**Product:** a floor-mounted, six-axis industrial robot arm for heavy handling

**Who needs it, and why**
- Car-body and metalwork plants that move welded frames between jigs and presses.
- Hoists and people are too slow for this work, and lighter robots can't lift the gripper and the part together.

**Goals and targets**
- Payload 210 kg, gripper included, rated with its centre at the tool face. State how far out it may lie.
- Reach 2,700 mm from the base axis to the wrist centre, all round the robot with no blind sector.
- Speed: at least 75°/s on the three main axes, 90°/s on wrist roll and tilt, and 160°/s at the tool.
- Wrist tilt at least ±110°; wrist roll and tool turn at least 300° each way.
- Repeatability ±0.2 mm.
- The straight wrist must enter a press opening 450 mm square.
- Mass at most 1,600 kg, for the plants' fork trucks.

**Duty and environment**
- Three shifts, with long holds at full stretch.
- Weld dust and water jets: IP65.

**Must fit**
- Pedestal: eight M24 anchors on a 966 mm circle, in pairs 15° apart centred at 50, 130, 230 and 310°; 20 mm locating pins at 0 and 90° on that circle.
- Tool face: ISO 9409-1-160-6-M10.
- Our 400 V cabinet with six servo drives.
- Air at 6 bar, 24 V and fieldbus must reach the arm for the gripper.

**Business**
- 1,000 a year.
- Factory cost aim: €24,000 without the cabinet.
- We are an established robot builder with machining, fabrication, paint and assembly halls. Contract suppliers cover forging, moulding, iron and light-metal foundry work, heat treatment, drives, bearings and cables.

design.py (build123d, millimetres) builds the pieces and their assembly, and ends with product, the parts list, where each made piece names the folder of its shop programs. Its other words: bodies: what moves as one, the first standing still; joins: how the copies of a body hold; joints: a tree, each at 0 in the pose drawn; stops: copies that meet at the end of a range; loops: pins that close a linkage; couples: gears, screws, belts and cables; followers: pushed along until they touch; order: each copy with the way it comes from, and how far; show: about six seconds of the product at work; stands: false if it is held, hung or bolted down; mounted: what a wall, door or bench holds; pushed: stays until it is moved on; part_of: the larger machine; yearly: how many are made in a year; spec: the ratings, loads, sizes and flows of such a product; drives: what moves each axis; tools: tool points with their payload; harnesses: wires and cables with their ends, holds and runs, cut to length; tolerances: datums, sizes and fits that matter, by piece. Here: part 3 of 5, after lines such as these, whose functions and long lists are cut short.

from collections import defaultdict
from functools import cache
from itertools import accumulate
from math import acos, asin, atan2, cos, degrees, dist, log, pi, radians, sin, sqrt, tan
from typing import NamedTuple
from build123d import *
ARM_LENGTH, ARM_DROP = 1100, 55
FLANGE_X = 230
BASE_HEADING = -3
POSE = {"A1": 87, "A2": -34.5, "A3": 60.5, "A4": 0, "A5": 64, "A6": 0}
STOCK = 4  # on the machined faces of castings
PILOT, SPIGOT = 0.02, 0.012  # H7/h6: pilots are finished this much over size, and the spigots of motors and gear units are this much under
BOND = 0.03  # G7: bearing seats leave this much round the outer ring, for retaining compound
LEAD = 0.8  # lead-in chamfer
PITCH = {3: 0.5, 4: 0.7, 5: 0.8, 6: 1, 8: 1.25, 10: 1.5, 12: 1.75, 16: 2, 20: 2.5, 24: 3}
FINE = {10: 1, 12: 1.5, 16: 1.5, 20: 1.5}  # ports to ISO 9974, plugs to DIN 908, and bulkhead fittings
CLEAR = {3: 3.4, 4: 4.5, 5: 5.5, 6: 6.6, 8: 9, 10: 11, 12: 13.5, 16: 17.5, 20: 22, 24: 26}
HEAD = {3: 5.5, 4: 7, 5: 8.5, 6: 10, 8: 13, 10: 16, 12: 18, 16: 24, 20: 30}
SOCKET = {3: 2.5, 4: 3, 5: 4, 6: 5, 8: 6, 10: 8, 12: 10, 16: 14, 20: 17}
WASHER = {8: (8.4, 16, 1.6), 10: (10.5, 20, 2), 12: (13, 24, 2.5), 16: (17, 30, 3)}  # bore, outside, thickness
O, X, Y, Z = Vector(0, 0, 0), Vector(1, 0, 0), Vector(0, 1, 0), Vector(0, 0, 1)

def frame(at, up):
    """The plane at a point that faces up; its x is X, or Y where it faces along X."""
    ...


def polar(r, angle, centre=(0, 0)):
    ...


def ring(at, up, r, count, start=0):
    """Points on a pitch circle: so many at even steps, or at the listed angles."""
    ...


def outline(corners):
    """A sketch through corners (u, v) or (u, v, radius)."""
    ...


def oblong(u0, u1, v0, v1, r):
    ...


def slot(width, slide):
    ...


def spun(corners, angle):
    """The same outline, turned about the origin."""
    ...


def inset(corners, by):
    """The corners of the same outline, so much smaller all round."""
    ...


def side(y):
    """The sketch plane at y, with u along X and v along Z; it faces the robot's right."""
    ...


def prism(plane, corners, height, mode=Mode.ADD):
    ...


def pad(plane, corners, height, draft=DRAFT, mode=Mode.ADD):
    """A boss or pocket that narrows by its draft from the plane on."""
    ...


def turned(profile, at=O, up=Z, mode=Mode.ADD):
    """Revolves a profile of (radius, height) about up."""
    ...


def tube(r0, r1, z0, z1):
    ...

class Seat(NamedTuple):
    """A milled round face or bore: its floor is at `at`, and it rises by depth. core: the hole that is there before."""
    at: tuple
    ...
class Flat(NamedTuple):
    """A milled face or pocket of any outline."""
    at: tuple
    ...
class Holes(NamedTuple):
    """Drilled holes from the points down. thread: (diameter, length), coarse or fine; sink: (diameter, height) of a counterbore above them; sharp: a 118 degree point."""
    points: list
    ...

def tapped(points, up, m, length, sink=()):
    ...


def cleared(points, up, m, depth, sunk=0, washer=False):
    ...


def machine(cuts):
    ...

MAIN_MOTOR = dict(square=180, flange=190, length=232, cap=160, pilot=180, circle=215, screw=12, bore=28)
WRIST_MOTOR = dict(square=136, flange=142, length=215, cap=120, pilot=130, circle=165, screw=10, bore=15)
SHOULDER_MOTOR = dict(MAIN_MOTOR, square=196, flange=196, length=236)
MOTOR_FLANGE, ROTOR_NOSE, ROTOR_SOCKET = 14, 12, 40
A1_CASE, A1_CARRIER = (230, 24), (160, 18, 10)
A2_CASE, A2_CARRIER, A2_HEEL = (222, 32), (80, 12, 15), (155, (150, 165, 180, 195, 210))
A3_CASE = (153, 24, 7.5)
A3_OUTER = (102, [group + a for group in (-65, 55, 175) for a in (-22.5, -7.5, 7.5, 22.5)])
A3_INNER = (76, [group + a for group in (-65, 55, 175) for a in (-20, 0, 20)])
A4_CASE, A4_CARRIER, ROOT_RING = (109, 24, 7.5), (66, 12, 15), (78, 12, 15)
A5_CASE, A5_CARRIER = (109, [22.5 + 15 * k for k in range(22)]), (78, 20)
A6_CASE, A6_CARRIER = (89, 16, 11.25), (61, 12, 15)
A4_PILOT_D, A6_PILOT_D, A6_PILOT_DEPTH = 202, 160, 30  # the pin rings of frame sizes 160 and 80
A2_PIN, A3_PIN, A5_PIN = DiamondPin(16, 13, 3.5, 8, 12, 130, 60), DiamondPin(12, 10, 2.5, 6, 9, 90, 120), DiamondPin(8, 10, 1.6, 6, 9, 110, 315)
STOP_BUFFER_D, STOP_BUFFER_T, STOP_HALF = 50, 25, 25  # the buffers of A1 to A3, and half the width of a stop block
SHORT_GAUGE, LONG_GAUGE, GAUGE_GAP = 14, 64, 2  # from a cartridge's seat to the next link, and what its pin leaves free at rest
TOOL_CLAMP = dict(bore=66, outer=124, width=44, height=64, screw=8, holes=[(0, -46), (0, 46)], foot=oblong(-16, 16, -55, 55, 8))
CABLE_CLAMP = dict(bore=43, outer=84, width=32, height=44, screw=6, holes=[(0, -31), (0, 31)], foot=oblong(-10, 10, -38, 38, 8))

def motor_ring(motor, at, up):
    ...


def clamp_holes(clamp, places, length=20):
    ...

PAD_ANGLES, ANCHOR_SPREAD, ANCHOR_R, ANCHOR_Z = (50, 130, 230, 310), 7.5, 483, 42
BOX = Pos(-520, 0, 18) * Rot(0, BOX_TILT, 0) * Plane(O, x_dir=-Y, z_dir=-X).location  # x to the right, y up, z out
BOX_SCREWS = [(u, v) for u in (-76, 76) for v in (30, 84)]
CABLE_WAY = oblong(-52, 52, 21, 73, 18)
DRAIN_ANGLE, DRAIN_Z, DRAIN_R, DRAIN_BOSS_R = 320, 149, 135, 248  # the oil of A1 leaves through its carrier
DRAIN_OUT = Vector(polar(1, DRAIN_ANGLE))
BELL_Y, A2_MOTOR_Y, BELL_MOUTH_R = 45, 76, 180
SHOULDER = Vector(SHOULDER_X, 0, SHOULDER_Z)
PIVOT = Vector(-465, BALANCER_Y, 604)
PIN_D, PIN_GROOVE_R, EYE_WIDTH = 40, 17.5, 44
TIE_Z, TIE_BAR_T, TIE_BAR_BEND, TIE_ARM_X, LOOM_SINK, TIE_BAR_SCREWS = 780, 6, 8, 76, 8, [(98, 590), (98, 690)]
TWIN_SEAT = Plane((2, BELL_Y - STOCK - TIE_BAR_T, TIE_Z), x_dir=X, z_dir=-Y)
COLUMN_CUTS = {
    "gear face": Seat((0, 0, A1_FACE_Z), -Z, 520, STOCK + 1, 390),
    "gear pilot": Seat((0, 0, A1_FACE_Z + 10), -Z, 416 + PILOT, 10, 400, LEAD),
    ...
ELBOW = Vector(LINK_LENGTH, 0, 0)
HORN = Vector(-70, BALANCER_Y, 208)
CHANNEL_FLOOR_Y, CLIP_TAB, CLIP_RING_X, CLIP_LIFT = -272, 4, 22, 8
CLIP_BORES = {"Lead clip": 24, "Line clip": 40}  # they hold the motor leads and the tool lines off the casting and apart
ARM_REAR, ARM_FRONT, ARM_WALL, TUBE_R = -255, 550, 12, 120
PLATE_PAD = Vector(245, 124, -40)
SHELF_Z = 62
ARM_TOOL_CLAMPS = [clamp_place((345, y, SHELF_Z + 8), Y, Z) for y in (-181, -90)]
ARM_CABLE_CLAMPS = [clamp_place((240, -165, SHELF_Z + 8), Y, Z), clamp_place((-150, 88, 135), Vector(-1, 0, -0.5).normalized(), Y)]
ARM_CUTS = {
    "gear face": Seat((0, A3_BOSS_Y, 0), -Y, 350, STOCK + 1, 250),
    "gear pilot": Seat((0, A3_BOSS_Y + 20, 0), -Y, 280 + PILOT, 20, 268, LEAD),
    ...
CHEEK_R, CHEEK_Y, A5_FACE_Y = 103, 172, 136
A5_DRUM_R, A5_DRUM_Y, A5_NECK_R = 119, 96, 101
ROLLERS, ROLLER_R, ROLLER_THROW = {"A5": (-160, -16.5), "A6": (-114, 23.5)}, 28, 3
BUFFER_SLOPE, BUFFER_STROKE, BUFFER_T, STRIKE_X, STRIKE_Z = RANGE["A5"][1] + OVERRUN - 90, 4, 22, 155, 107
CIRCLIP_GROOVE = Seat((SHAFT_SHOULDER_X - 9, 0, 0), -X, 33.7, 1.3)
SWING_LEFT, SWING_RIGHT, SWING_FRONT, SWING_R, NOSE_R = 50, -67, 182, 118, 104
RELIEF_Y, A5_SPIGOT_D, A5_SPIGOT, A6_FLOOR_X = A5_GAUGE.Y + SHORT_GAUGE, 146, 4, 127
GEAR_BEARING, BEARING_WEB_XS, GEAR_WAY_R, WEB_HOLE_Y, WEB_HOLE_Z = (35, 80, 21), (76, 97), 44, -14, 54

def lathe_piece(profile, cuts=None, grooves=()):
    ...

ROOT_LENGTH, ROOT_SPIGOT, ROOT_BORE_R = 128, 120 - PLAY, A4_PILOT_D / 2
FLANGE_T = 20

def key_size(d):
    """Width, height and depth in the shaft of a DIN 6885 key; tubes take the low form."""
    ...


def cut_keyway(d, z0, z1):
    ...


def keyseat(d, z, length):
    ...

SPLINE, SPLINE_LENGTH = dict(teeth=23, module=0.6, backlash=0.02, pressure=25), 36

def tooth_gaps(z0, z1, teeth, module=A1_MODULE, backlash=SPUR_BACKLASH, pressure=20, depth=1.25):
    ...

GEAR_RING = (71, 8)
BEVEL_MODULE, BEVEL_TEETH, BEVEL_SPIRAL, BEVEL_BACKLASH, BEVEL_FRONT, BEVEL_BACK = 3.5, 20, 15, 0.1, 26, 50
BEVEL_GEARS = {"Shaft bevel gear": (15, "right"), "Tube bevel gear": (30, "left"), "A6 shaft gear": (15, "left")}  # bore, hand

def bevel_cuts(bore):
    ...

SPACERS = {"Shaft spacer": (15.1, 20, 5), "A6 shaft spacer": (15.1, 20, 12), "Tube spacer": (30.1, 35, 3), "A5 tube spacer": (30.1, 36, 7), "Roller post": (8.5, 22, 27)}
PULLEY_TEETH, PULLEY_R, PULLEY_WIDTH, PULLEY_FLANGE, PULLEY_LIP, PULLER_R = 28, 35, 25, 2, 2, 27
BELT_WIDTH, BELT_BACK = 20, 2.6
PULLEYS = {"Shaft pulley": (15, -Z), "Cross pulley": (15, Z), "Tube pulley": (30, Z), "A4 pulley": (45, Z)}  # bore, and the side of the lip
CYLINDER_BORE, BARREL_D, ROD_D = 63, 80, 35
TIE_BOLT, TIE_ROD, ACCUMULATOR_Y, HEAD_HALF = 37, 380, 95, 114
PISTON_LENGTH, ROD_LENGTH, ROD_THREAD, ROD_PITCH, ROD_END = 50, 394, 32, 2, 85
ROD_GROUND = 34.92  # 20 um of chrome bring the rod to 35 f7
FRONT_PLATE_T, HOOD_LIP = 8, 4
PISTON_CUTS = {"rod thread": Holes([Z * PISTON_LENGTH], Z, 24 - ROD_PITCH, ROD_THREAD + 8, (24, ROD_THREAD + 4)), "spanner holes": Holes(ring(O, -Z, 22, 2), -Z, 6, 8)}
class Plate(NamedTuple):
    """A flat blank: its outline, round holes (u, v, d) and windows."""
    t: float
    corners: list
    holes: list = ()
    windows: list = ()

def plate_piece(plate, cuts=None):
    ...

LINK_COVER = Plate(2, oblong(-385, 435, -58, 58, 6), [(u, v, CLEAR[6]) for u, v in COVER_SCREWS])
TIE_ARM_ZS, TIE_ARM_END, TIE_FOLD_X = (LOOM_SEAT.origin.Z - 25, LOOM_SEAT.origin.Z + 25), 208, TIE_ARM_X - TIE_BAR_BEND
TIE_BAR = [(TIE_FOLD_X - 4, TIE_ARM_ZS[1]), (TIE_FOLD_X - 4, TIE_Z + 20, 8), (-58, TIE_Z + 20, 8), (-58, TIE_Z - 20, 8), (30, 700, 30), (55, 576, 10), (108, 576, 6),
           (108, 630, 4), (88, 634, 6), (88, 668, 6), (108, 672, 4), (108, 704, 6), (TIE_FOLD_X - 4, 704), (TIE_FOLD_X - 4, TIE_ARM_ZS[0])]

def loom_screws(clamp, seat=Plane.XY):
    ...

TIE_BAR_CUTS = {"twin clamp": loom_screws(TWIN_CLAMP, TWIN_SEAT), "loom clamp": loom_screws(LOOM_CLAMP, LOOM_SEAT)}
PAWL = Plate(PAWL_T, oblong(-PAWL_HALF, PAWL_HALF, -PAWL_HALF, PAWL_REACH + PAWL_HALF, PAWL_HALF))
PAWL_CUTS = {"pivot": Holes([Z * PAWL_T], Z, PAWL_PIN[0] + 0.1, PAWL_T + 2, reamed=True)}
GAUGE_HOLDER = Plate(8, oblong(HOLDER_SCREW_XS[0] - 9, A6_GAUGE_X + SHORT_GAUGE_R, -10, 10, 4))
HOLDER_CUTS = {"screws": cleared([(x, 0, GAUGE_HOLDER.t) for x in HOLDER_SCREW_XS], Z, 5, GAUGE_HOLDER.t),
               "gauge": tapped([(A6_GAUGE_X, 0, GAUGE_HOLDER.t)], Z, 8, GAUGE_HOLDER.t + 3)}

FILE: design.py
SHELF = Plate(8, [(404, -66, 6), (286, -66, 6), (286, -128, 10), (196, -128, 8), (196, -192, 8), (280, -206, 20), (404, -206, 8)],
              [(p.X, p.Y, CLEAR[8]) for p in ARM_CUTS["shelf screws"].points])
SHELF_CUTS = {name: clamp_holes(clamp, [Pos(0, 0, -SHELF_Z) * place], SHELF.t + 3)
              for name, clamp, place in (("tool clamp", TOOL_CLAMP, ARM_TOOL_CLAMPS[0]), ("cable clamp", CABLE_CLAMP, ARM_CABLE_CLAMPS[0]))}


def make_link_cover():
    return plate_piece(LINK_COVER)


def make_tie_bar():
    y0, y1, back = TWIN_SEAT.origin.Y, BELL_Y - STOCK, TIE_ARM_X + TIE_BAR_T
    with BuildPart() as part:
        prism(side(y1), TIE_BAR, TIE_BAR_T)
        prism(Plane.XY.offset(TIE_ARM_ZS[0]), [(TIE_FOLD_X - 4, y0), (back, y0, TIE_BAR_BEND + TIE_BAR_T), (back, TIE_ARM_END), (TIE_ARM_X, TIE_ARM_END),
                                               (TIE_ARM_X, y1, TIE_BAR_BEND), (TIE_FOLD_X - 4, y1)], TIE_ARM_ZS[1] - TIE_ARM_ZS[0])
        machine({**TIE_BAR_CUTS, "screws": cleared(COLUMN_CUTS["tie bar screws"].points, Y, 8, TIE_BAR_T)})
    return part.part


def make_stop_pawl():
    return plate_piece(PAWL, PAWL_CUTS)


def make_gauge_holder():
    return plate_piece(GAUGE_HOLDER, HOLDER_CUTS)


def make_clamp_shelf():
    return plate_piece(SHELF, SHELF_CUTS)


# The strip that keeps the conduits off the A2 screws; Z is the axis
GUARD_R, GUARD_T, GUARD_WIDTH, GUARD_ARC, GUARD_SCREW_ANGLES = 240, 6, 50, 84, (10, 74)
GUARD_CUTS = {f"screw {a}": cleared([(*polar(GUARD_R + GUARD_T, a), 12)], Vector(*polar(1, a), 0), 6, GUARD_T + 1) for a in GUARD_SCREW_ANGLES}


def make_guard_strip():
    with BuildPart() as part:
        revolve(Plane.XZ * outline(tube(GUARD_R, GUARD_R + GUARD_T, 0, GUARD_WIDTH)), Axis.Z, GUARD_ARC)
        machine(GUARD_CUTS)
    return part.part


# The plate for the tool couplings stands across the arm; its outline is in the arm's (y, z)
COUPLING_X, COUPLING_T, COUPLING_BEND, COUPLING_FOOT = 300, 4, 4, (222, -105, 25)
COUPLING_LEAF = [(140, 25), (140, 128, 10), (226, 150, 25), (300, 20, 200), (296, -150, 120), (248, -246, 25), (140, -256, 10), (140, -105)]
COUPLINGS = [(268, -78), (256, -126), (238, -172), (214, -216)]
VALVE_BLOCK, FILTER = (225, 62), (172, -150)
COUPLING_HOLES = [*((y, z, 16.5) for y, z in COUPLINGS), *((y, z + dz, CLEAR[6]) for y, z in (VALVE_BLOCK, FILTER) for dz in (-20, 20))]


def make_coupling_plate():
    x0, z0, z1 = COUPLING_FOOT
    y, front = PLATE_PAD.Y, COUPLING_X + COUPLING_T
    with BuildPart() as part:
        prism(Plane.XY.offset(z0), [(x0, y), (front, y, COUPLING_BEND + COUPLING_T), (front, 140), (COUPLING_X, 140), (COUPLING_X, y + COUPLING_T, COUPLING_BEND), (x0, y + COUPLING_T)], z1 - z0)
        prism(Plane.YZ.offset(COUPLING_X), COUPLING_LEAF, COUPLING_T)
        for v, z, d in COUPLING_HOLES:
            turned(tube(0, d / 2, -1, 10), (COUPLING_X, v, z), X, Mode.SUBTRACT)
        for point in ARM_CUTS["plate screws"].points:
            turned(tube(0, CLEAR[10] / 2, -1, 10), point, Y, Mode.SUBTRACT)
    return part.part


# ---------------------------------------------------------------- connector housing and resolver box, in the frame BOX
HOUSING = oblong(-105, 105, 6, 262, 10)
HOUSING_DEPTH, HOUSING_FLOOR, HOUSING_SIDE = 150, 9, 104
PANEL_SCREWS = [(u, v) for u in (-96, 96) for v in (15, 253)]
RDC = Plane((HOUSING_SIDE, 104, 78), x_dir=-Z, z_dir=X).location  # the resolver box: z out of the housing's side
RDC_HALF, RDC_DEPTH, RDC_WALL, LID_T = (70, 80), 62, 4, 3
RDC_SCREWS = [(u, v) for u in (-60, 60) for v in (-70, 70)]
BOARD_HALF, BOARD_T, BOARD_HOLES = (54, 62), 1.6, [(u, v) for u in (-48, 48) for v in (-56, 0, 56)]
RESOLVER_PLUGS, DATA_PLUG = [(u, v) for u in (-34, 34) for v in (-38, -8, 22)], (34, 48)
# A frame with rubber inserts shuts the cable way and grips both bundles, each at (u, v, diameter); all earth wires meet on a bar
ENTRY_T, ENTRY_SCREWS, ENTRY_WAYS = 17, [(u, v) for u in (-61, 61) for v in (24, 70)], {"tool": (-26, 47, 40), "motors": (26, 47, 32)}
EARTH_BAR, BAR_SCREWS, BAR_HEIGHT, BAR_PITCH = Pos(-10, 235, HOUSING_FLOOR), [(-50, 0), (50, 0)], 12, 9
HOUSING_CUTS = {
    "back": Flat((0, 134, 0), -Z, oblong(-130, 130, -150, 150, 42), STOCK),
    "rim": Flat((0, 134, HOUSING_DEPTH), Z, oblong(-135, 135, -155, 155, 42), STOCK),
    "base screws": cleared([(u, v, HOUSING_FLOOR) for u, v in BOX_SCREWS], Z, 8, HOUSING_FLOOR),
    "entry screws": tapped([(u, v, HOUSING_FLOOR) for u, v in ENTRY_SCREWS], Z, 5, HOUSING_FLOOR + 2),
    "bar screws": tapped([(EARTH_BAR * Pos(*p)).position for p in BAR_SCREWS], Z, 5, HOUSING_FLOOR + 2),
    "panel screws": tapped([(u, v, HOUSING_DEPTH) for u, v in PANEL_SCREWS], Z, 6, 12),
    "side": Flat((HOUSING_SIDE, 134, 75), X, oblong(-155, 155, -100, 100, 42), 6),
    "side window": Flat(RDC.position - X * 16, X, oblong(-62, 62, -52, 52, 12), 16),
    "box screws": tapped([(RDC * Pos(*p)).position for p in RDC_SCREWS], X, 5, 16),
}


@cache
def connector_housing_skin():
    top = Plane.XY.offset(HOUSING_DEPTH + 3)
    with BuildPart() as part:
        pad(top, inset(HOUSING, -4), -HOUSING_DEPTH - 6, 1.1)
        loft([top * outline([(-82, 9, 8), (82, 9, 8), (98, 30, 8), (98, 238, 8), (82, 259, 8), (-82, 259, 8), (-102, 238, 8), (-102, 30, 8)]),
              Plane.XY.offset(HOUSING_FLOOR) * outline([(-81, 13, 6), (81, 13, 6), (94, 30, 6), (94, 236, 6), (80, 255, 6), (-80, 255, 6), (-98, 236, 6), (-98, 31, 6)])],
             ruled=True, mode=Mode.SUBTRACT)
        pad(Plane.XY.offset(HOUSING_FLOOR + 1), inset(CABLE_WAY, -1), -15, mode=Mode.SUBTRACT)
    return part.part


def make_connector_housing():
    with BuildPart() as part:
        add(connector_housing_skin())
        machine(HOUSING_CUTS)
    return part.part


def make_resolver_box():
    with BuildPart() as part:
        with BuildSketch():
            RectangleRounded(2 * RDC_HALF[0], 2 * RDC_HALF[1], 2 * RDC_WALL)
            RectangleRounded(2 * (RDC_HALF[0] - RDC_WALL), 2 * (RDC_HALF[1] - RDC_WALL), RDC_WALL, mode=Mode.SUBTRACT)
        extrude(amount=RDC_DEPTH)
    return part.part


MOTOR_SOCKET, DATA_SOCKET, EARTH_STUD = (-8, 130), (40, 215), (2, 228)
TOOL_INLETS = [(u, v) for v in (228, 192) for u in (-72, -36)]
SOCKET_SCREWS = [(u, v) for u in (-65, 65) for v in (-16, 16)]  # Han 24 B
PANEL = Plate(LID_T, inset(oblong(-105, 100, 6, 262, 8), -4),
              [*((u, v, CLEAR[6]) for u, v in PANEL_SCREWS), *((u, v, 16.5) for u, v in (*TOOL_INLETS, DATA_SOCKET)), (*EARTH_STUD, CLEAR[8])],
              [oblong(MOTOR_SOCKET[0] - 56, MOTOR_SOCKET[0] + 56, MOTOR_SOCKET[1] - 18, MOTOR_SOCKET[1] + 18, 3)])
PANEL_CUTS = {"socket screws": tapped([(MOTOR_SOCKET[0] + u, MOTOR_SOCKET[1] + v, LID_T) for u, v in SOCKET_SCREWS], Z, 4, LID_T + 2)}
RDC_LID = Plate(LID_T, oblong(-RDC_HALF[0], RDC_HALF[0], -RDC_HALF[1], RDC_HALF[1], 2 * RDC_WALL), [(u, v, CLEAR[5]) for u, v in RDC_SCREWS])
RDC_LID_CUTS = {"standoffs": Holes([(u, v, LID_T) for u, v in BOARD_HOLES], Z, 4.2, LID_T + 2, reamed=True)}


def make_connector_panel():
    return plate_piece(PANEL, PANEL_CUTS)


def make_resolver_lid():
    return plate_piece(RDC_LID, RDC_LID_CUTS)


def make_resolver_board():
    return plate_piece(Plate(BOARD_T, [(s * BOARD_HALF[0], t * BOARD_HALF[1]) for s, t in ((-1, -1), (1, -1), (1, 1), (-1, 1))], [(u, v, 3.2) for u, v in BOARD_HOLES]))


# ---------------------------------------------------------------- bought: motors
def rotor_profile(motor, play=0.0):
    """Shaft, magnet drum, brake disc and resolver rotor."""
    shaft, drum, end, air = motor["bore"] / 2 + 8 + play, 0.28 * motor["square"], motor["length"], 16 * play
    return [(0, -ROTOR_NOSE), (shaft, -ROTOR_NOSE), (shaft, 34 - play), (drum + air, 34 - play), (drum + air, end - 85 + play), (shaft, end - 85 + play),
            (shaft, end - 62 - air), (drum + 8 + air, end - 62 - air), (drum + 8 + air, end - 54 + air), (10 + air, end - 54 + air), (10 + air, end - 34 - air),
            (20 + air, end - 34 - air), (20 + air, end - 16 + air), (6 + air, end - 16 + air), (6 + air, end + 12 + air), (0, end + 12 + air)]


def motor_sockets(motor):
    """The mouths of the M23 power and resolver sockets, and the way they face."""
    out = motor["square"] / 2 + 26
    if motor in (MAIN_MOTOR, SHOULDER_MOTOR):
        return [(Vector(-26, -out, 168), -X), (Vector(-26, out, 168), -X)]
    return [(Vector(out, 24, 166), -Z), (Vector(out, -24, 166), -Z)]


def make_motor(motor):
    half, flange, end = motor["square"] / 2, motor["flange"] / 2, motor["length"]
    flute = min(half, 0.42 * motor["circle"])  # the corners leave room for the screws
    quarter = [(u, v, 4) for u, v in ((half, 0.6 * flute), (0.8 * flute, 0.64 * flute), (0.64 * flute, 0.8 * flute), (0.6 * flute, half))]
    fluted = [corner for a in range(0, 360, 90) for corner in spun(quarter, a)]
    with BuildPart() as part:
        prism(Plane.XY, oblong(-flange, flange, -flange, flange, 14), MOTOR_FLANGE)
        turned([(0, -4), (motor["pilot"] / 2 - 1, -4), ((motor["pilot"] - SPIGOT) / 2, -3), ((motor["pilot"] - SPIGOT) / 2, 0), (0, 0)])
        prism(Plane.XY, inset(fluted, 1.5), end - 48)
        for z0, z1 in ((0, 40), (42, end - 76), (end - 74, end - 46)):
            prism(Plane.XY.offset(z0), fluted, z1 - z0)
        pad(Plane.XY.offset(end - 46), [(*polar(0.53 * motor["cap"], 22.5 + a), 8) for a in range(0, 360, 45)], 46, 4)
        turned([(0, end), (19, end), (18, end + 20, 5), (0, end + 20)])
        for mouth, way in motor_sockets(motor):
            knee = mouth - way * 26
            radial = Y * (1 if knee.Y > 0 else -1) if motor in (MAIN_MOTOR, SHOULDER_MOTOR) else X
            prism(frame(knee - radial * 44, radial), oblong(-17, 17, -17, 17, 3), 26)
            turned([(0, -20), (14, -20), (14, 15, 6), (0, 15)], knee, radial)
            turned(tube(0, 12, 0, 26), knee, way)
        machine({"flange": cleared(motor_ring(motor, Z * MOTOR_FLANGE, Z), Z, motor["screw"], MOTOR_FLANGE)})
        for hole in motor_ring(motor, O, Z) if "slide" in motor else ():
            prism(frame(hole, Z), slot(CLEAR[motor["screw"]] + 0.2, motor["slide"]), MOTOR_FLANGE, Mode.SUBTRACT)
        turned(rotor_profile(motor, 0.05), mode=Mode.SUBTRACT)
    return part.part


PINION_THREAD = tapped([(0, 0, ROTOR_SOCKET - ROTOR_NOSE)], -Z, 8, 20)


def make_rotor(motor):
    """The shaft end is hollow."""
    floor = ROTOR_SOCKET - ROTOR_NOSE
    with BuildPart() as part:
        turned(rotor_profile(motor))
        machine({"socket": Seat(Z * floor, -Z, motor["bore"], ROTOR_SOCKET, 0, LEAD), "thread": PINION_THREAD})
        if motor is WRIST_MOTOR:
            add(tooth_gaps(floor - SPLINE_LENGTH - 2, floor, **dict(SPLINE, backlash=0), depth=1))
        else:
            cut_keyway(motor["bore"], -ROTOR_NOSE, floor)
    return part.part


# ---------------------------------------------------------------- bought: gear units. z = 0 is the output face, and the input is toward +z
class Cycloid(NamedTuple):
    """A two-stage unit: a sun drives three planets on cranks, which swing two lobed discs in a ring of pins."""
    pins: int
    shell: list  # the case's outside
    bearing_r: float
    crank_r: float
    sun_r: float
    hole_r: float
    throw: float
    disc_z: float
    disc_t: float
    planet_z: float
    centre_r: float
    pilot_d: float
    case_holes: dict
    carrier_holes: dict

    @property
    def pin_circle(self):
        return self.bearing_r - 11

    @property
    def ratio(self):
        return 1 + self.pins * (self.crank_r - self.sun_r) / self.sun_r

    @property
    def ring_z(self):
        return self.disc_z - 1, self.disc_z + 2 * self.disc_t + 2

    def journal(self, play=0.0):
        """The sun's bearing in the carrier, with the collar that locates it."""
        r, z = self.centre_r + (6 if self.centre_r > 50 else 0) - play, self.planet_z
        return [(r, z - 14), (r, z - 10 + play), (r + 3, z - 10 + play), (r + 3, z - 5 - play), (r, z - 5 - play), (r, z - 1 + play)]


def guard_point(angle):
    return Vector(*polar(1, 79 - angle), 0)


A1_UNIT = Cycloid(70, [(212, 15), (212, 142), (248, 142), (248, 170), (208 - SPIGOT / 2, 170), (208 - SPIGOT / 2, 177), (207, 178)], 188, 122, 80, 30, 1.8, 55, 22, 137, 57, 200,
                  {"flange": cleared(ring(Z * 142, -Z, *A1_CASE), -Z, 16, 28)},
                  {"base": tapped(ring(O, -Z, *A1_CARRIER), -Z, 16, 32), "drain": Holes([DRAIN_OUT * DRAIN_R], -Z, 10, 55)})
A2_UNIT = Cycloid(44, [(190, 6), (190, 105), (GUARD_R - 0.1, 105), (GUARD_R - 0.1, 130), (190 - SPIGOT / 2, 130), (190 - SPIGOT / 2, 135), (189, 136)], 168, 88, 15, 32, 2.2, 45, 18, 114, 20, 120,
                  {"flange": cleared(ring(Z * 105, -Z, *A2_CASE), -Z, 16, 25),
                   **{a: Holes([guard_point(a) * GUARD_R + Z * 117], guard_point(a), 5, 7.5, (6, 7)) for a in GUARD_SCREW_ANGLES}},
                  {"link": tapped(ring(O, -Z, *A2_CARRIER) + ring(O, -Z, *A2_HEEL), -Z, 16, 30), "pin": A2_PIN.socket(O, -Z, Z)})
A3_UNIT = Cycloid(66, [(140, 4), (140, 29), (164, 29), (164, 51), (140 - SPIGOT / 2, 51), (140 - SPIGOT / 2, 68), (128, 70), (128, 110)], 118, 63, 15, 22, 1.2, 36, 15, 92, 18, 110,
                  {"flange": cleared(ring(Z * 29, -Z, *A3_CASE), -Z, 10, 22)},
                  {"link": tapped(ring(O, -Z, *A3_OUTER) + ring(O, -Z, *A3_INNER), -Z, 12, 26), "pin": A3_PIN.socket(O, -Z, Z)})
PLANET_T = 12


def make_pin_ring(unit):
    (z0, z1), r = unit.ring_z, unit.bearing_r + 0.05
    with BuildPart() as part:
        turned([*unit.shell, (r, unit.shell[-1][1]), (r, z1 - 0.05), (unit.pin_circle, z1 - 0.05), (unit.pin_circle, z0 + 0.05), (r, z0 + 0.05), (r, unit.shell[0][1])])
        with BuildSketch(Plane.XY.offset(z0 + 0.5)):
            with PolarLocations(unit.pin_circle, unit.pins):
                Circle(2.4 * unit.throw)
        extrude(amount=z1 - z0 - 1)
        machine(unit.case_holes)
    return part.part


def make_carrier(unit):
    (z0, z1), pilot = unit.ring_z, (unit.pilot_d - SPIGOT) / 2
    centre = unit.centre_r if unit is A1_UNIT else 0
    with BuildPart() as part:
        turned([(centre, -7), (pilot - 1, -7), (pilot, -6), (pilot, 0), (unit.bearing_r, 0), (unit.bearing_r, z0), (centre, z0)])
        turned([(unit.journal()[0][0], z1), *unit.journal()[1:], (unit.bearing_r, unit.planet_z - 1), (unit.bearing_r, z1)])
        with BuildSketch(Plane.XY.offset(z0)):
            with PolarLocations(unit.crank_r, 3, 60):
                Circle(unit.hole_r - unit.throw - 1)
        extrude(amount=z1 - z0)
        with BuildSketch(Plane.XY.offset(z0 - 4)):
            with PolarLocations(unit.crank_r, 3):
                Circle(0.6 * unit.hole_r + 0.05)
        extrude(amount=unit.planet_z, mode=Mode.SUBTRACT)
        machine(unit.carrier_holes)
    return part.part


def make_crank(unit):
    """Two eccentrics half a turn apart, and the planet as its pitch circle"""
    with BuildPart() as part:
        turned(tube(0, 0.6 * unit.hole_r, unit.ring_z[0] - 3.95, unit.planet_z))
        for k, way in enumerate((1, -1)):
            turned(tube(0, unit.hole_r - 0.05, 0, unit.disc_t), (way * unit.throw, 0, unit.disc_z + k * (unit.disc_t + 1)))
        turned(tube(0, unit.crank_r - unit.sun_r - 0.3, unit.planet_z, unit.planet_z + PLANET_T))
    return part.part


def make_disc(unit):
    lobes = []
    for k in range(8 * (unit.pins - 1)):
        turn = 360 * k / (8 * (unit.pins - 1))
        pin, swing = Vector(polar(unit.pin_circle, turn)), Vector(polar(unit.throw, unit.pins * turn))
        lobes.append(pin - swing - (pin - swing * unit.pins).normalized() * (2.4 * unit.throw + 0.3))
    with BuildPart() as part:
        with BuildSketch():
            with BuildLine():
                Spline(*lobes, periodic=True)
            make_face()
            Circle(unit.centre_r + 2 * unit.throw + 4, mode=Mode.SUBTRACT)
            with PolarLocations(unit.crank_r, 6):
                Circle(unit.hole_r, mode=Mode.SUBTRACT)
        extrude(amount=unit.disc_t)
    return part.part


def add_key(d, z, length):
    seat = keyseat(d, z, length)
    prism(frame(seat.at, seat.up), seat.corners, key_size(d)[1])


def make_sun_shaft(unit, end):
    with BuildPart() as part:
        turned([(0, unit.planet_z - 14), *unit.journal(0.05), (unit.sun_r, unit.planet_z - 0.95),
                (unit.sun_r, unit.planet_z + PLANET_T + 2), (18, unit.planet_z + PLANET_T + 3), (18, end - 39), (14, end - 39), (14, end - 1), (13, end), (0, end)])
        add_key(28, end - 18, 28)
    return part.part


SUN_RING_TOP = 182
SUN_RING_HOLES = tapped(ring(Z * SUN_RING_TOP, Z, *GEAR_RING), Z, 8, 18)


def make_sun_ring():
    z = A1_UNIT.planet_z
    return lathe_piece([(57, z - 14), *A1_UNIT.journal(0.05), (A1_UNIT.sun_r, z - 0.95), (A1_UNIT.sun_r, SUN_RING_TOP), (60 - SPIGOT / 2, SUN_RING_TOP),
                        (60 - SPIGOT / 2, SUN_RING_TOP + 6), (57, SUN_RING_TOP + 6)], {"gear": SUN_RING_HOLES})


class WristUnit(NamedTuple):
    """A compact cycloidal unit with its own output bearing: profiles and holes of case and carrier, and the input's profile."""
    case: list
    case_holes: Holes
    carrier: list
    carrier_holes: Holes
    input: list


# Frame size 160 with a hollow input
A4_SPIGOT_R, A4_BACK_Z, A4_HEADS_Z = (A4_PILOT_D - SPIGOT) / 2, 104, 90
A4_UNIT = WristUnit([(80.05, 4), (TUBE_R - 1, 4), (TUBE_R, 5), (TUBE_R, 16), (A4_SPIGOT_R, 16), (A4_SPIGOT_R, 30), (ROOT_BORE_R - 1, 32), (ROOT_BORE_R - 1, A4_BACK_Z),
                     (80.05, A4_BACK_Z), (80.05, 60.05), (92.05, 60.05), (92.05, 27.95), (80.05, 27.95)], cleared(ring(Z * 4, -Z, *A4_CASE), -Z, 8, 12),
                    [(20, -5), (49, -5), (50 - SPIGOT / 2, -4), (50 - SPIGOT / 2, 0), (80, 0), (80, 28), (92, 28), (92, 60), (80, 60), (80, A4_BACK_Z), (32.05, A4_BACK_Z),
                     (32.05, 56.05), (42.05, 56.05), (42.05, 19.95), (20, 19.95)], cleared(ring(Z * A4_HEADS_Z, Z, *A4_CARRIER), Z, 10, A4_HEADS_Z, A4_BACK_Z - A4_HEADS_Z + 1),
                    [(17, 20), (42, 20), (42, 56), (32, 56), (32, 100), (23.3, 100), (22.5, 99), (22.5, 60), (17, 60)])
# Frame size 160, with the pin ring in the drum and the spur stage under the back cover
A5_SPIGOT_R, A5_DRUM_Z, A5_SEAT_Z, A5_BACK_Z = (A5_SPIGOT_D - SPIGOT) / 2, A5_FACE_Y - A5_DRUM_Y, A5_FACE_Y - SWING_LEFT, 96
A5_UNIT = WristUnit([(90.05, 1), (A5_NECK_R - 0.5, 1), (A5_NECK_R, 1.5), (A5_NECK_R, A5_DRUM_Z), (A5_DRUM_R - 1, A5_DRUM_Z), (A5_DRUM_R, A5_DRUM_Z + 1),
                     (A5_DRUM_R, A5_SEAT_Z - 1), (A5_DRUM_R - 1, A5_SEAT_Z), (A5_SPIGOT_R, A5_SEAT_Z), (A5_SPIGOT_R, A5_SEAT_Z + A5_SPIGOT - 0.5),
                     (A5_SPIGOT_R - 0.5, A5_SEAT_Z + A5_SPIGOT), (66, A5_SEAT_Z + A5_SPIGOT), (66, A5_BACK_Z), (18.1, A5_BACK_Z), (18.1, 93), (62, 93), (62, 81),
                     (90.05, 81), (90.05, 78.05), (97.05, 78.05), (97.05, 45.95), (90.05, 45.95)], cleared(ring(Z * A5_DRUM_Z, -Z, *A5_CASE), -Z, 8, A5_SEAT_Z - A5_DRUM_Z),
                    [(0, -A5_SPIGOT), (61.5, -A5_SPIGOT), (62 - SPIGOT / 2, 0.5 - A5_SPIGOT), (62 - SPIGOT / 2, 0), (90, 0), (90, 46), (97, 46), (97, 78), (90, 78), (90, 80), (18.05, 80),
                     (18.05, 66.05), (28.05, 66.05), (28.05, 35.95), (0, 35.95)], Holes(ring(O, -Z, *A5_CARRIER), -Z, 8.5, 18, (10, 17.5)),
                    [(0, 36), (28, 36), (28, 66), (18, 66), (18, A5_BACK_Z), (11, A5_BACK_Z), (11, 85), (8.3, 85), (7.5, 84), (7.5, 50), (0, 50)])
A6_SPIGOT_R, A6_SEAT_Z = (A6_PILOT_D - SPIGOT) / 2, FLANGE_X - FLANGE_T - SWING_FRONT
A6_STEP_Z, A6_JOURNAL_R, A6_JOURNAL_ZS = A6_SEAT_Z + A6_PILOT_DEPTH - 1, (GEAR_BEARING[0] - BOND) / 2, [FLANGE_X - FLANGE_T - x for x in BEARING_WEB_XS[::-1]]
A6_UNIT = WristUnit([(72.05, 2), (99, 2), (100, 3), (100, 13), (98.5, 14), (100, 15), (100, 20), (98.5, 21), (100, 22), (100, A6_SEAT_Z), (A6_SPIGOT_R, A6_SEAT_Z),
                     (A6_SPIGOT_R, A6_STEP_Z - 1), (A6_SPIGOT_R - 1, A6_STEP_Z), (73, A6_STEP_Z), (73, 82), (62.05, 82),
                     (62.05, 50.05), (72.05, 50.05), (72.05, 25.95), (62.05, 25.95), (62.05, 21), (72.05, 21)], cleared(ring(Z * 11, -Z, *A6_CASE), -Z, 8, 17, 10),
                    [(0, -6), (24, -6), (25 - SPIGOT / 2, -5), (25 - SPIGOT / 2, 0), (72, 0), (72, 20), (62, 20), (62, 26), (72, 26), (72, 50), (62, 50), (62, 81), (20.05, 81),
                     (20.05, 72.05), (24.05, 72.05), (24.05, 49.95), (0, 49.95)], Holes(ring(O, -Z, *A6_CARRIER), -Z, 6.75, 17.5, (8, 16)),
                    [(0, 50), (24, 50), (24, 72), (20, 72), (20, A6_JOURNAL_ZS[0]), *((A6_JOURNAL_R, z) for z in A6_JOURNAL_ZS), (14, A6_JOURNAL_ZS[1] + 4),
                     (14, 160), (7.5 - BOND / 2, 160), (7.5 - BOND / 2, 183.5), (7, 184), (0, 184)])


def make_wrist_input(unit):
    with BuildPart() as part:
        turned(unit.input)
        if unit is A6_UNIT:
            add_key(15, 172, 20)
        else:
            cut_keyway(*((45, 60, 100) if unit is A4_UNIT else (15, 50, 85)))
    return part.part


# ---------------------------------------------------------------- bought: standard parts and fittings
def hexagon(flats):
    return [polar(flats / sqrt(3), a) for a in range(0, 360, 60)]

@cache
def make_screw(standard, m, length):
    shank = [(0, -length), (m / 2 - 0.6, -length), (m / 2, 0.6 - length), (m / 2, 0)]
    with BuildPart() as part:
        if standard == "ISO4026":
            turned([*shank, (0, 0)])
            prism(Plane.XY, hexagon(m / 2), -0.4 * length, Mode.SUBTRACT)
        elif standard == "ISO7380":
            turned([*shank, (0.88 * m, 0), (0.88 * m, 0.1 * m), (0.7 * m, 0.36 * m), (0.4 * m, 0.55 * m), (0, 0.55 * m)])
            prism(Plane.XY.offset(0.2 * m), hexagon(0.62 * m), m, Mode.SUBTRACT)
        else:
            turned([*shank, (HEAD[m] / 2, 0), (HEAD[m] / 2, 0.9 * m), (HEAD[m] / 2 - 0.1 * m, m), (0, m)])
            prism(Plane.XY.offset(0.45 * m), hexagon(SOCKET[m]), m, Mode.SUBTRACT)
    return part.part


def make_nut(m, flats, height):
    with BuildPart() as part:
        prism(Plane.XY, hexagon(flats), height)
        Hole(m / 2)
    return part.part


def make_washer(m):
    bore, outside, t = WASHER[m]
    return lathe_piece(tube(bore / 2, outside / 2, 0, t))


def make_dowel(d, length):
    r, lead = d / 2, d / 10
    return lathe_piece([(0, 0), (r - lead, 0), (r, lead), (r, length - lead), (r - lead, length), (0, length)])


def make_pull_dowel(d, length):
    with BuildPart() as part:
        add(make_dowel(d + 0.015, length))  # m6
        machine({"puller": tapped([Z * length], Z, 10, 18)})
    return part.part


def make_diamond_pin(pin):
    """The head stands on z = 0, with its lands toward Y."""
    r, shank_r, nose = (pin.d - 0.01) / 2, (pin.shank_d + 0.015) / 2, 0.4 * pin.head
    land, waist = pin.land / 2, pin.land / 2 + r * tan(radians(35))
    with BuildPart() as part:
        turned([(0, 0), (r, 0), (r, pin.head - nose), (r - nose * tan(radians(15)), pin.head), (0, pin.head)])
        prism(Plane.XY, [(waist, 0), (land, r), (-land, r), (-waist, 0), (-land, -r), (land, -r)], pin.head, Mode.INTERSECT)
        turned([(0, -pin.shank), (shank_r - 0.5, -pin.shank), (shank_r, 1 - pin.shank), (shank_r, 0), (0, 0)])
    return part.part


def make_circlip():
    """DIN 472, as it sits in its groove."""
    r, t = CIRCLIP_GROOVE.d / 2, CIRCLIP_GROOVE.depth - 0.1
    with BuildPart() as part:
        with BuildSketch():
            Circle(r)
            with Locations((0.7, 0)):
                Circle(r - 2.5, mode=Mode.SUBTRACT)
            with PolarLocations(r - 3, 2, -20, 80):
                Circle(2.5)
                Circle(1.25, mode=Mode.SUBTRACT)
            with Locations((r, 0)):
                Rectangle(12, 5, mode=Mode.SUBTRACT)
        extrude(amount=t)
    return part.part


WASHER_T, LUG_T, NUT_T = 1.6, 1, 6.8
BEARINGS = {"6002": (15, 32, 9), "6006": (30, 55, 13), "6302": (15, 42, 13), "6307": GEAR_BEARING, "6702": (15, 21, 4), "6906": (30, 47, 9), "6914": (70, 100, 16)}
NEEDLES = {"HK1516": (15, 21, 16), "HK3016": (30, 37, 16), "HK4520": (45, 52, 20)}
WRIST_SEALS = [(15, 21, 3), (15, 35, 7), (30, 42, 7)]


def make_bearing_ring(size, outer):
    """The balls are a rib on the inner ring"""
    bore, outside, width = BEARINGS[size]
    split = bore / 2 + 0.16 * (outside - bore)
    play, balls = 0.05 * outer, 0.12 * (outside - bore)
    track = [(split + play, 0), (split + play, width / 4 - play), (split + balls + play, width / 4 - play)]
    back = (outside if outer else bore) / 2
    return lathe_piece([(back, 0), *track, *((r, width - z) for r, z in track[::-1]), (back, width)])


def make_needle_bearing(size):
    """Cup, needles and lips are one ring, as pressed in"""
    bore, outside, width = NEEDLES[size]
    return lathe_piece(tube((bore + 0.03) / 2, (outside + 0.02) / 2, 0, width))


def make_key(d, length):
    with BuildPart() as part:
        prism(Plane.XY, keyseat(d, 0, length).corners, key_size(d)[1])
    return part.part


def wrap(wheels):
    """The sketch inside a band that runs anticlockwise round wheels (centre, radius); one with a negative radius presses from outside."""
    straights = []
    for (a, ra), (b, rb) in zip(wheels, wheels[1:] + wheels[:1]):
        normal = degrees(atan2(b[1] - a[1], b[0] - a[0]) + asin((ra - rb) / dist(a, b))) - 90
        straights.append(Edge.make_line(polar(ra, normal, a), polar(rb, normal, b)))
    return Face(Wire([edge for a, b in zip(straights, straights[1:] + straights[:1]) for edge in (a, Edge.make_tangent_arc(a @ 1, a % 1, b @ 0))]))


def make_belt(centres, roller=None):
    """The back of a toothed belt, with the roller's place from its far pulley; its teeth are left off"""
    def band(out):
        wheels = [((0, 0), PULLEY_R + out), ((centres, 0), PULLEY_R + out)]
        if roller:
            wheels.insert(1 if roller[1] < 0 else 2, ((centres + roller[0], roller[1]), out - BELT_BACK - ROLLER_R - 0.05))
        return wrap(wheels)

    with BuildPart() as part:
        extrude(band(BELT_BACK), BELT_WIDTH, dir=Z)
        extrude(band(0.05), BELT_WIDTH, dir=Z, mode=Mode.SUBTRACT)
    return part.part


ROLLER_SEAT = 19  # of the screw's head in the hub


def make_roller_hub():
    """A key in the hexagon turns it about its screw."""
    with BuildPart() as part:
        turned([(0, 0), (15, 0), (15, 9), (18, 9), (18, 20), (15, 20), (15, 27), (0, 27)])
        machine({"screw": Holes([(-ROLLER_THROW, 0, ROLLER_SEAT)], Z, 8.4, ROLLER_SEAT + 1, sink=(14, 9))})
        prism(frame((9.5, 0, 27), Z), hexagon(6), -8, Mode.SUBTRACT)
    return part.part


def make_roller_wheel():
    return lathe_piece([(15.05, 2.5), (ROLLER_R, 2.5), (ROLLER_R, 26.5), (15.05, 26.5), (15.05, 20.05), (18.05, 20.05), (18.05, 8.95), (15.05, 8.95)])


def make_seal(bore, outside, width):
    """The lip is drawn into its shaft, and the rubber jacket into its seat; the open side faces the oil."""
    web = min(2, (outside - bore) / 8)
    r, rim, lip = bore / 2, outside / 2 + web / 10, web / 4
    return lathe_piece([(r + lip, 0), (rim, 0), (rim, width), (rim - web, width), (rim - web, 0.3 * width), (r + web + lip, 0.3 * width), (r + web + lip, 0.8 * width),
                        (r + lip, 0.8 * width), (r - lip, 0.65 * width), (r - lip, 0.55 * width)])


def make_pivot_bush():
    with BuildPart() as part:
        turned(tube(PIN_D / 2 + 0.04, 24.015, 0, EYE_WIDTH))
        turned(tube(0, PIN_D / 2 + 1, EYE_WIDTH / 2 - 3, EYE_WIDTH / 2 + 3), mode=Mode.SUBTRACT)
        turned(tube(0, 2.5, 0, 30), Z * (EYE_WIDTH / 2), -Y, Mode.SUBTRACT)
    return part.part


def make_clamp(clamp):
    r, half, rise = clamp["outer"] / 2, clamp["width"] / 2, clamp["height"]
    with BuildPart() as part:
        turned([(0, -half), (r, -half, 0.6 * half), (r, half, 0.6 * half), (0, half)], Z * rise, X)
        prism(Plane.XY, clamp["foot"], rise)
        bore = clamp["bore"] / 2
        turned([(0, -half), (bore + 4, -half), (bore, 4 - half), (bore, half - 4), (bore + 4, half), (0, half)], Z * rise, X, Mode.SUBTRACT)
        machine({"screws": cleared([(u, v, rise + 4) for u, v in clamp["holes"]], Z, clamp["screw"], rise + 4, r)})
    return part.part


CLIP_FOOT = 5


def make_hose_clip():
    with BuildPart() as part:
        turned(tube(0, 10, 0, CLIP_FOOT - 2))
        prism(Plane.XY.offset(CLIP_FOOT - 2), oblong(-7.5, 7.5, -24, 9, 3), 2)
        turned(tube(9, 12, -8, 8), (0, -24, CLIP_FOOT + 10.5), X)
        turned(tube(0, CLEAR[8] / 2, 0, CLIP_FOOT), mode=Mode.SUBTRACT)
    return part.part


def stud(m, length):
    return [(0, -length), (m / 2, -length), (m / 2, 0)]


def make_anchor_bolt():
    """It goes on into the pedestal, and is drawn down to the pedestal's face"""
    with BuildPart() as part:
        turned([*stud(24, ANCHOR_Z), (21.5, 0), (21.5, 4), (0, 4)])
        prism(Plane.XY.offset(4), hexagon(36), 15)
    return part.part


def make_oil_plug():
    with BuildPart() as part:
        turned([*stud(16, 10), (10.5, 0), (10.5, 4, 1), (0, 4)])
        prism(Plane.XY.offset(-3), hexagon(8), 8, Mode.SUBTRACT)
    return part.part


def make_drain_pipe():
    reach = 165  # it ends just inside the shroud
    with BuildPart() as part:
        turned([(5, -14), (8, -14), (8, 0), (9, 0), (9, reach), (11, reach), (11, reach + 6, 1), (0, reach + 6), (0, reach - 8), (5, reach - 8)])
        prism(Plane.XY.offset(reach), hexagon(6), 6, Mode.SUBTRACT)
    return part.part


def make_bursting_disc():
    with BuildPart() as part:
        turned([*stud(12, 12), (0, 0)])
        prism(Plane.XY, hexagon(19), 12)
        for z0, z1 in ((-12, 3), (3.5, 12)):
            turned(tube(0, 3, z0, z1), mode=Mode.SUBTRACT)
    return part.part


def make_gauge(reach, cap_r):
    """The sprung pin is drawn at rest, in one with the body"""
    tip = GAUGE_GAP - reach
    return lathe_piece([(0, tip), (3, tip + 2), (3, -8), (4, -8), (4, 0), (cap_r, 0), (cap_r, 14, 2), (0, 14)])


def make_wrist_gauge():
    with BuildPart() as part:
        turned([*stud(8, 8), (11, 0), (11, 16), (0, 16)])
        turned([(0, -54), (3, -52), (3, -38), (10, -38, 4), (20, 0, 60), (21, 24, 12), (0, 24)], Z * 23, X)
    return part.part


def make_rod_boot():
    """Its neck is drawn into the front plate's hole, and its lip wipes the rod."""
    folds = [(r, 14 + 12 * k + dz) for k in range(6) for r, dz in ((22, 0), (28, 6))]
    neck, lip = ROD_D / 2 + 2.2, ROD_GROUND / 2
    return lathe_piece([(lip + 0.5, -FRONT_PLATE_T), (neck, -FRONT_PLATE_T), (neck, 0), (32, 0), (32, 10, 2), (22, 10), *folds, (22, 86), (20, 94),
                        (lip, 94), (lip, 90), (20, 86), *((r - 2, z) for r, z in folds[::-1]), (lip + 0.5, 10)])


def make_rod_end():
    with BuildPart() as part:
        turned([(0, -EYE_WIDTH / 2), (42, -EYE_WIDTH / 2, 5), (42, EYE_WIDTH / 2, 5), (0, EYE_WIDTH / 2)], O, Y)
        turned(tube(0, 20, -ROD_END, -25), O, X)
        turned(tube(0, PIN_D / 2 + 0.02, -30, 30), O, Y, Mode.SUBTRACT)
        turned(tube(0, 12, -ROD_END, ROD_THREAD + 4 - ROD_END), O, X, Mode.SUBTRACT)
    return part.part


def make_elbow():
    """An angled bulkhead coupling; its line leaves along x."""
    with BuildPart() as part:
        turned([*stud(16, 24), (12, 0), (12, 46, 7), (0, 46)])
        prism(Plane.XY, hexagon(26), 8)
        turned(tube(0, 10, 0, 26), Z * 32, X)
    return part.part


def make_fieldbus_elbow():
    """An angled feed-through with the cable's plug on it, and the knurled nut of that plug."""
    with BuildPart() as part:
        turned([*stud(16, 24), (13, 0), (13, 6), (12, 6), (12, 46, 7), (0, 46)])
        turned([(0, 0), (9.5, 0), (9.5, 14), (11, 14), (11, 26, 2), (0, 26)], Z * 32, X)
    return part.part


def make_cable_entry():
    """Each bundle's insert is drawn with one hole for all its leads"""
    with BuildPart() as part:
        prism(Plane.XY, oblong(-68, 68, 15, 79, 5), ENTRY_T)
        for u, v, d in ENTRY_WAYS.values():
            turned(tube(0, d / 2, 0, ENTRY_T), (u, v, 0), Z, Mode.SUBTRACT)
        machine({"screws": cleared([(u, v, ENTRY_T) for u, v in ENTRY_SCREWS], Z, 5, ENTRY_T)})
    return part.part


def make_loom_clamp(clamp):
    """Both halves and their rubber inserts are drawn as one"""
    half, rise, width = clamp["half"], clamp["height"], clamp["width"] / 2
    with BuildPart() as part:
        prism(Plane.XY, oblong(-half, half, -width, width, 5), rise)
        for bundle, x in clamp["ways"].items():
            r = ENTRY_WAYS[bundle][2] / 2
            turned([(0, -width), (r + 3, -width), (r, 4 - width), (r, width - 4), (r + 3, width), (0, width)], (x, 0, rise / 2), Y, Mode.SUBTRACT)
        machine({"screws": cleared([p + Z * (rise - LOOM_SINK) for p in loom_screws(clamp).points], Z, 6, rise - LOOM_SINK, LOOM_SINK)})
    return part.part


def channel_clip(bore):
    middle = CLIP_LIFT + bore / 2
    with BuildPart() as part:
        prism(Plane.XY, oblong(-9, CLIP_RING_X + 8, -9, 9, 2), CLIP_TAB)
        prism(Plane.XY, oblong(CLIP_RING_X - 7, CLIP_RING_X + 7, -7, 7, 1), middle)
        turned(tube(0, bore / 2 + 2.5, -8, 8), (CLIP_RING_X, 0, middle), X)
        turned(tube(0, bore / 2, -8, 8), (CLIP_RING_X, 0, middle), X, Mode.SUBTRACT)
        machine({"screw": cleared([Z * CLIP_TAB], Z, 6, CLIP_TAB)})
    return part.part


def make_lead_clip():
    return channel_clip(CLIP_BORES["Lead clip"])


def make_line_clip():
    return channel_clip(CLIP_BORES["Line clip"])


def bar_terminal(k):
    return Vector((k - 5.5) * BAR_PITCH, -6, 5)


def make_earth_bar():
    with BuildPart() as part:
        prism(Plane.XY, oblong(-56, 56, -6, 6, 1), BAR_HEIGHT)
        for k in range(1, 11):
            turned(tube(0, 3.5, 0, 3), (bar_terminal(k).X, 0, BAR_HEIGHT))
        machine({"screws": cleared([(u, v, BAR_HEIGHT) for u, v in BAR_SCREWS], Z, 5, BAR_HEIGHT), "terminals": Holes([bar_terminal(k) for k in range(1, 11)], -Y, 5, 9)})
    return part.part


def make_motor_socket():
    with BuildPart() as part:
        prism(Plane.XY, oblong(-70, 70, -21.5, 21.5, 4), 5)
        prism(Plane.XY, oblong(-60, 60, -21, 21, 5), 29)
        prism(Plane.XY.offset(-12), oblong(-54, 54, -17, 17, 3), 12)
        prism(Plane.XY.offset(14), oblong(-56, 56, -17, 17, 3), 20, Mode.SUBTRACT)
        machine({"screws": cleared([(u, v, 5) for u, v in SOCKET_SCREWS], Z, 4, 5)})
    return part.part


UNIT_SCREWS = tapped([(0, -20, 0), (0, 20, 0)], -Z, 6, 12)


def make_valve_block():
    with BuildPart() as part:
        prism(Plane.XY, oblong(-42, 42, -62, 62, 3), 34)
        for v in range(-54, 55, 22):
            prism(Plane.XY.offset(34), oblong(-46, 46, v, v + 19, 2), 44)
        machine({"screws": UNIT_SCREWS})
    return part.part


def make_air_filter():
    with BuildPart() as part:
        prism(Plane.XY, oblong(-28, 28, -32, 32, 5), 62)
        turned([(0, 30), (24, 30), (24, 62), (31, 62, 3), (31, 92, 3), (27, 92), (27, 104), (33, 104, 3), (33, 146, 12), (0, 146)], Z * 36, Y)
        machine({"screws": UNIT_SCREWS})
    return part.part


ACCUMULATOR = [*stud(20, 16), (17, 0), (17, 14), (54, 22, 40), (54, 268, 46), (12, 268), (12, 276), (0, 276)]
BUFFER = [*stud(8, 10), (23, 0), (23, BUFFER_T, 3), (0, BUFFER_T)]
STOP_BUFFER = [*stud(10, 13), (STOP_BUFFER_D / 2, 0), (STOP_BUFFER_D / 2, STOP_BUFFER_T, 3), (0, STOP_BUFFER_T)]
ACCESS_CAP = [(0, 0), (37, 0), (37, -14), (41, -14), (43.1, -11), (43.1, 0), (50, 0), (50, 3), (38, 7, 60), (0, 9)]
BELT_CAP = [(0, 0), (18, 0), (18, -9), (21, -9), (22.6, -7), (22.6, 0), (27, 0), (27, 3, 2), (0, 3)]
# The lips are drawn into groove and bore; the back-up ring is the heel
PISTON_SEAL = [(26.5, 0), (31.45, 0), (31.45, 4), (32, 7), (31.2, 7.8), (30.2, 7.8), (29, 3.5), (27.8, 7.8), (26.8, 7.8), (26.1, 7), (26.5, 4)]
DATA_SOCKET_BODY = [*stud(16, 20), (10, 0), (10, 4), (7.5, 4), (7.5, 16), (4, 16), (4, 8), (0, 8)]
FIELDBUS_SOCKET = [*stud(16, 20), (12, 0), (12, 5), (8.5, 5), (8.5, 22), (7, 22), (7, 10), (0, 10)]
BULKHEAD = [*stud(16, 20), (13, 0), (13, 6), (11, 6), (11, 28), (0, 28)]
PRESSURE_GAUGE = [*stud(10, 8), (8, 0), (8, 8), (20, 8), (20, 30, 2), (0, 30)]
GREASE_NIPPLE = [*stud(6, 6), (4, 0), (4, 3), (2.3, 4), (2.3, 6), (3.25, 7.5), (2, 10), (0, 10)]
FILLING_VALVE = [*stud(10, 8), (9, 0), (9, 10), (7, 10), (7, 28, 2), (0, 28)]


# ---------------------------------------------------------------- frames of the links in the pose
BASE = Rot(0, 0, BASE_HEADING)
COLUMN = BASE * Rot(0, 0, -POSE["A1"])
LINK = COLUMN * Pos(SHOULDER) * Rot(0, POSE["A2"], 0)
ARM = LINK * Pos(ELBOW) * Rot(0, POSE["A3"], 0)
FORK = ARM * Pos(ARM_LENGTH, 0, -ARM_DROP) * Rot(-POSE["A4"], 0, 0)
SWING = FORK * Rot(0, POSE["A5"], 0)
FLANGE = SWING * Rot(-POSE["A6"], 0, 0)
HOUSING_PLACE = BASE * BOX


def spot(link, *point):
    return (link * Pos(Vector(*point))).position


def way(link, *direction):
    return spot(link, *direction) - link.position


def at(link, point, up, x=None):
    """A place on a link, with its z along up."""
    return link * (frame(point, up) if x is None else Plane(point, x_dir=x, z_dir=up)).location


def horn_reach(a2):
    return spot(Pos(SHOULDER) * Rot(0, a2, 0), HORN) - PIVOT


BALANCER_LENGTH = horn_reach(POSE["A2"]).length
BALANCER = COLUMN * Pos(PIVOT) * Rot(0, -degrees(atan2(horn_reach(POSE["A2"]).Z, horn_reach(POSE["A2"]).X)), 0)
PISTON_FRONT = BALANCER_LENGTH - ROD_END - ROD_LENGTH

# ---------------------------------------------------------------- parts list
ORANGE, BLACK, GREY = "#f2590f paint", "#1e1e22 paint", "#9aa3b2 paint"
# Link, arm, wrist root and fork come from the foundry solution treated and aged to T6; their process sheets say so under the casting
GEAR_STEEL, SHAFT_STEEL, LIGHT_CAST, LIGHT_BAR, SHEET_STEEL, PLATE_STEEL = (
    "case-hardening steel 16MnCr5", "steel C45", "aluminium A356", "aluminium 6061-T6", "steel DC01", "mild steel S235")
MADE = {
    "Base": ("ductile iron", ORANGE), "Column": ("ductile iron", ORANGE), "Link": (LIGHT_CAST, ORANGE), "Arm": (LIGHT_CAST, ORANGE),
    "Wrist root": (LIGHT_CAST, ORANGE), "Fork": (LIGHT_CAST, ORANGE), "Belt cover": (LIGHT_CAST, ORANGE), "Swing housing": ("ductile iron", ORANGE),
    "Cheek cap": (LIGHT_BAR, ORANGE), "Swing journal": (SHAFT_STEEL, "blackened steel"), "Tool flange": ("alloy steel 42CrMo4", "blackened steel"),
    "Shroud": (SHEET_STEEL, "#2c2d33 paint"), "Cable sleeve": ("acetal (POM)", "white plastic"), "Tie bar": (PLATE_STEEL, "zinc steel"),
    "Centre gear": (GEAR_STEEL, "steel"), "A1 pinion": (GEAR_STEEL, "steel"), "Cable trough": (SHEET_STEEL, BLACK), "Hood band": (SHEET_STEEL, BLACK),
    **{name: (SHAFT_STEEL, "blackened steel") for name in (*PULLEYS, "A4 motor pulley", "A5 motor pulley")},
    **{name: (SHAFT_STEEL, "steel") for name in ("A4 tube", "A5 tube", "A6 shaft", "Bevel shaft", "A6 bevel shaft", "Cross tube", "Cross shaft")},
    "Bevel carrier": (LIGHT_BAR, "aluminium"), "Seal ring": (LIGHT_BAR, "aluminium"),
    "Stop pawl": ("structural steel S355", "zinc steel"), "Gauge holder": (PLATE_STEEL, "blackened steel"),
    "Cylinder foot": ("ductile iron", BLACK), "Cylinder barrel": ("structural steel S355", BLACK), "Cylinder head": (SHAFT_STEEL, BLACK),
    "Piston": (SHAFT_STEEL, "steel"), "Piston rod": ("alloy steel 42CrMo4", "chrome"), "Pivot pin": ("alloy steel 42CrMo4", ORANGE), "Horn pin": ("alloy steel 42CrMo4", ORANGE),
    "Hood": (SHEET_STEEL, BLACK), "Hood end": (SHEET_STEEL, BLACK), "Hood front": (PLATE_STEEL, BLACK), "Guard strip": (PLATE_STEEL, BLACK),
    "Link cover": (SHEET_STEEL, "#b4bccb paint"), "Clamp shelf": (PLATE_STEEL, BLACK), "Coupling plate": (PLATE_STEEL, BLACK),
    "Connector housing": (LIGHT_CAST, "#c9cdd2 paint"), "Connector panel": (SHEET_STEEL, "zinc steel"),
    "Resolver box": ("aluminium 6063-T6", GREY), "Resolver lid": ("aluminium 5052-H32", GREY), "Resolver board": ("FR4", "green plastic"),
    **{name: (SHAFT_STEEL, "steel") for name in SPACERS},
}
PIECES = {name: {"folder": name.lower().replace(" ", "_"), "material": material, "finish": finish} for name, (material, finish) in MADE.items()}


def thread(m, start, end, male=False, pitch=None):
    return {"male": male, "d": m, "pitch": pitch or PITCH[m], "from": list(start), "to": list(end)}


def threads_of(*cuts):
    return [thread(c.thread[0], p, Vector(p) - c.up * c.thread[1], pitch=c.pitch) for c in cuts if c.thread for p in c.points]


def stud_thread(m, length):
    return [thread(m, O, -Z * length, male=True)]


def fine_thread(m, length):
    return [thread(m, O, -Z * length, True, FINE[m])]


def buy(name, what, material, finish, grams=None, threads=None):
    PIECES[name] = {key: value for key, value in dict(bought=what, material=material, finish=finish, grams=grams, threads=threads).items() if value}


PIECES["Piston"]["threads"] = [{**bore, "pitch": ROD_PITCH} for bore in threads_of(PISTON_CUTS["rod thread"])]
PIECES["Piston rod"]["threads"] = [thread(24, Z * a, Z * b, True, ROD_PITCH) for a, b in ((-6, -ROD_THREAD), (ROD_LENGTH + 6, ROD_LENGTH + ROD_THREAD))]
for kind, rating, grams in (("Main", "27 Nm at 14 A, 76 Nm peak at 40 A", (20000, 7000)), ("Shoulder", "33 Nm at 16.5 A, 80 Nm peak at 40 A", (24000, 8500)),
                            ("Wrist", "11 Nm at 7 A, 33 Nm peak at 21 A", (9500, 3300)), ("Belt", "11 Nm at 7 A, 33 Nm peak at 21 A, slotted flange", (9500, 3300))):
    what = f"AC servo motor 400 V, 3000 rpm rated and 3300 at most, {rating}, with resolver, thermistor and 24 V brake"
    buy(f"{kind} motor", what, "aluminium", BLACK, grams[0])
    buy(f"{kind} rotor", what, "steel", "steel", grams[1], threads_of(PINION_THREAD))
for axis, unit, rating in (("A1", A1_UNIT, "hollow, 4900 Nm"), ("A2", A2_UNIT, "7000 Nm"), ("A3", A3_UNIT, "4400 Nm")):
    what = f"cycloidal reducer {unit.ratio:.0f}:1, {rating}, with main bearings and seals"
    buy(f"{axis} pin ring", what, "steel", "steel" if axis == "A1" else ORANGE, threads=threads_of(*unit.case_holes.values()))
    buy(f"{axis} carrier", what, "steel", "steel", threads=threads_of(*unit.carrier_holes.values()))
    for member in ("crank", "disc", "sun"):
        buy(f"{axis} {member}", what, "steel", "steel")
PIECES["A1 sun"]["threads"] = threads_of(SUN_RING_HOLES)
WRIST_RATIO = {"A4": 180, "A5": 163, "A6": 97}
for axis, unit, rating in (("A4", A4_UNIT, "frame size 160, hollow, 1600 Nm"), ("A5", A5_UNIT, "frame size 160, 1500 Nm, 3750 Nm peak"), ("A6", A6_UNIT, "frame size 80, 850 Nm")):
    what = f"cycloidal reducer {WRIST_RATIO[axis]}:1, {rating}, with output bearing and seals"
    buy(f"{axis} gear case", what, "steel", "blackened steel" if axis == "A6" else ORANGE)
    buy(f"{axis} carrier", what, "steel", "steel", threads=threads_of(unit.carrier_holes))
    buy(f"{axis} input", what, "steel", "steel")
for name, (bore, hand) in BEVEL_GEARS.items():
    buy(name, f"spiral mitre gear of a matched pair, module {BEVEL_MODULE}, {BEVEL_TEETH} teeth, {hand} hand, case hardened, flanks crowned and ground to DIN 3965 grade 6, "
        f"bore {bore} H7 with keyway", "steel", "steel", threads=threads_of(bevel_cuts(bore)["set screw"]))
for size, (bore, outside, width) in BEARINGS.items():
    for half in ("inner", "outer"):
        buy(f"Bearing {size} {half}", f"sealed ball bearing {size}-2RS, {bore}x{outside}x{width}", "steel", "steel")
for size, (bore, outside, width) in NEEDLES.items():
    buy(f"Needle bearing {size}", f"sealed drawn cup needle bearing {size}-2RS, {bore}x{outside}x{width}", "steel", "steel")
for size in WRIST_SEALS:
    buy("Seal {}x{}x{}".format(*size), "radial shaft seal {}x{}x{} FKM".format(*size), "rubber FKM", "black rubber")
for d, length in ((15, 20), (30, 20), (28, 28)):
    buy("Key {}x{}x{}".format(*key_size(d)[:2], length), "parallel key DIN 6885 A {}x{}x{}".format(*key_size(d)[:2], length), "steel", "steel")
for name, length in (("Motor belt", 560), ("A5 belt", 856), ("A6 belt", 696)):
    buy(name, f"toothed belt HTD {length}-8M-{BELT_WIDTH}", "rubber CR", "black rubber")
for name in ("Roller hub", "Roller wheel"):
    buy(name, "eccentric belt tension roller 56x24 with sealed ball bearing, for an M8 screw", "steel", "steel")
buy("Anchor bolt", "hexagon anchor bolt M24 8.8 with washer, of the pedestal's mounting kit", "steel", "blackened steel", threads=stud_thread(24, ANCHOR_Z))
PIECES["Anchor bolt"]["hosted"] = True
buy("Tie rod", f"stud bolt DIN 976 M12x{TIE_ROD} 10.9", "steel", "blackened steel", threads=stud_thread(12, TIE_ROD))
buy("Dowel 20x80", "hardened pull dowel DIN 7979 D 20x80 m6, with an M10 thread for the puller", "steel", "steel")
buy("Circlip", "internal circlip DIN 472 32x1.2", "spring steel", "blackened steel")
PIECES["Circlip"]["flexible"] = True
buy("Sleeve washer", "large washer DIN 9021 6.4x18x1.6", "steel", "zinc steel")
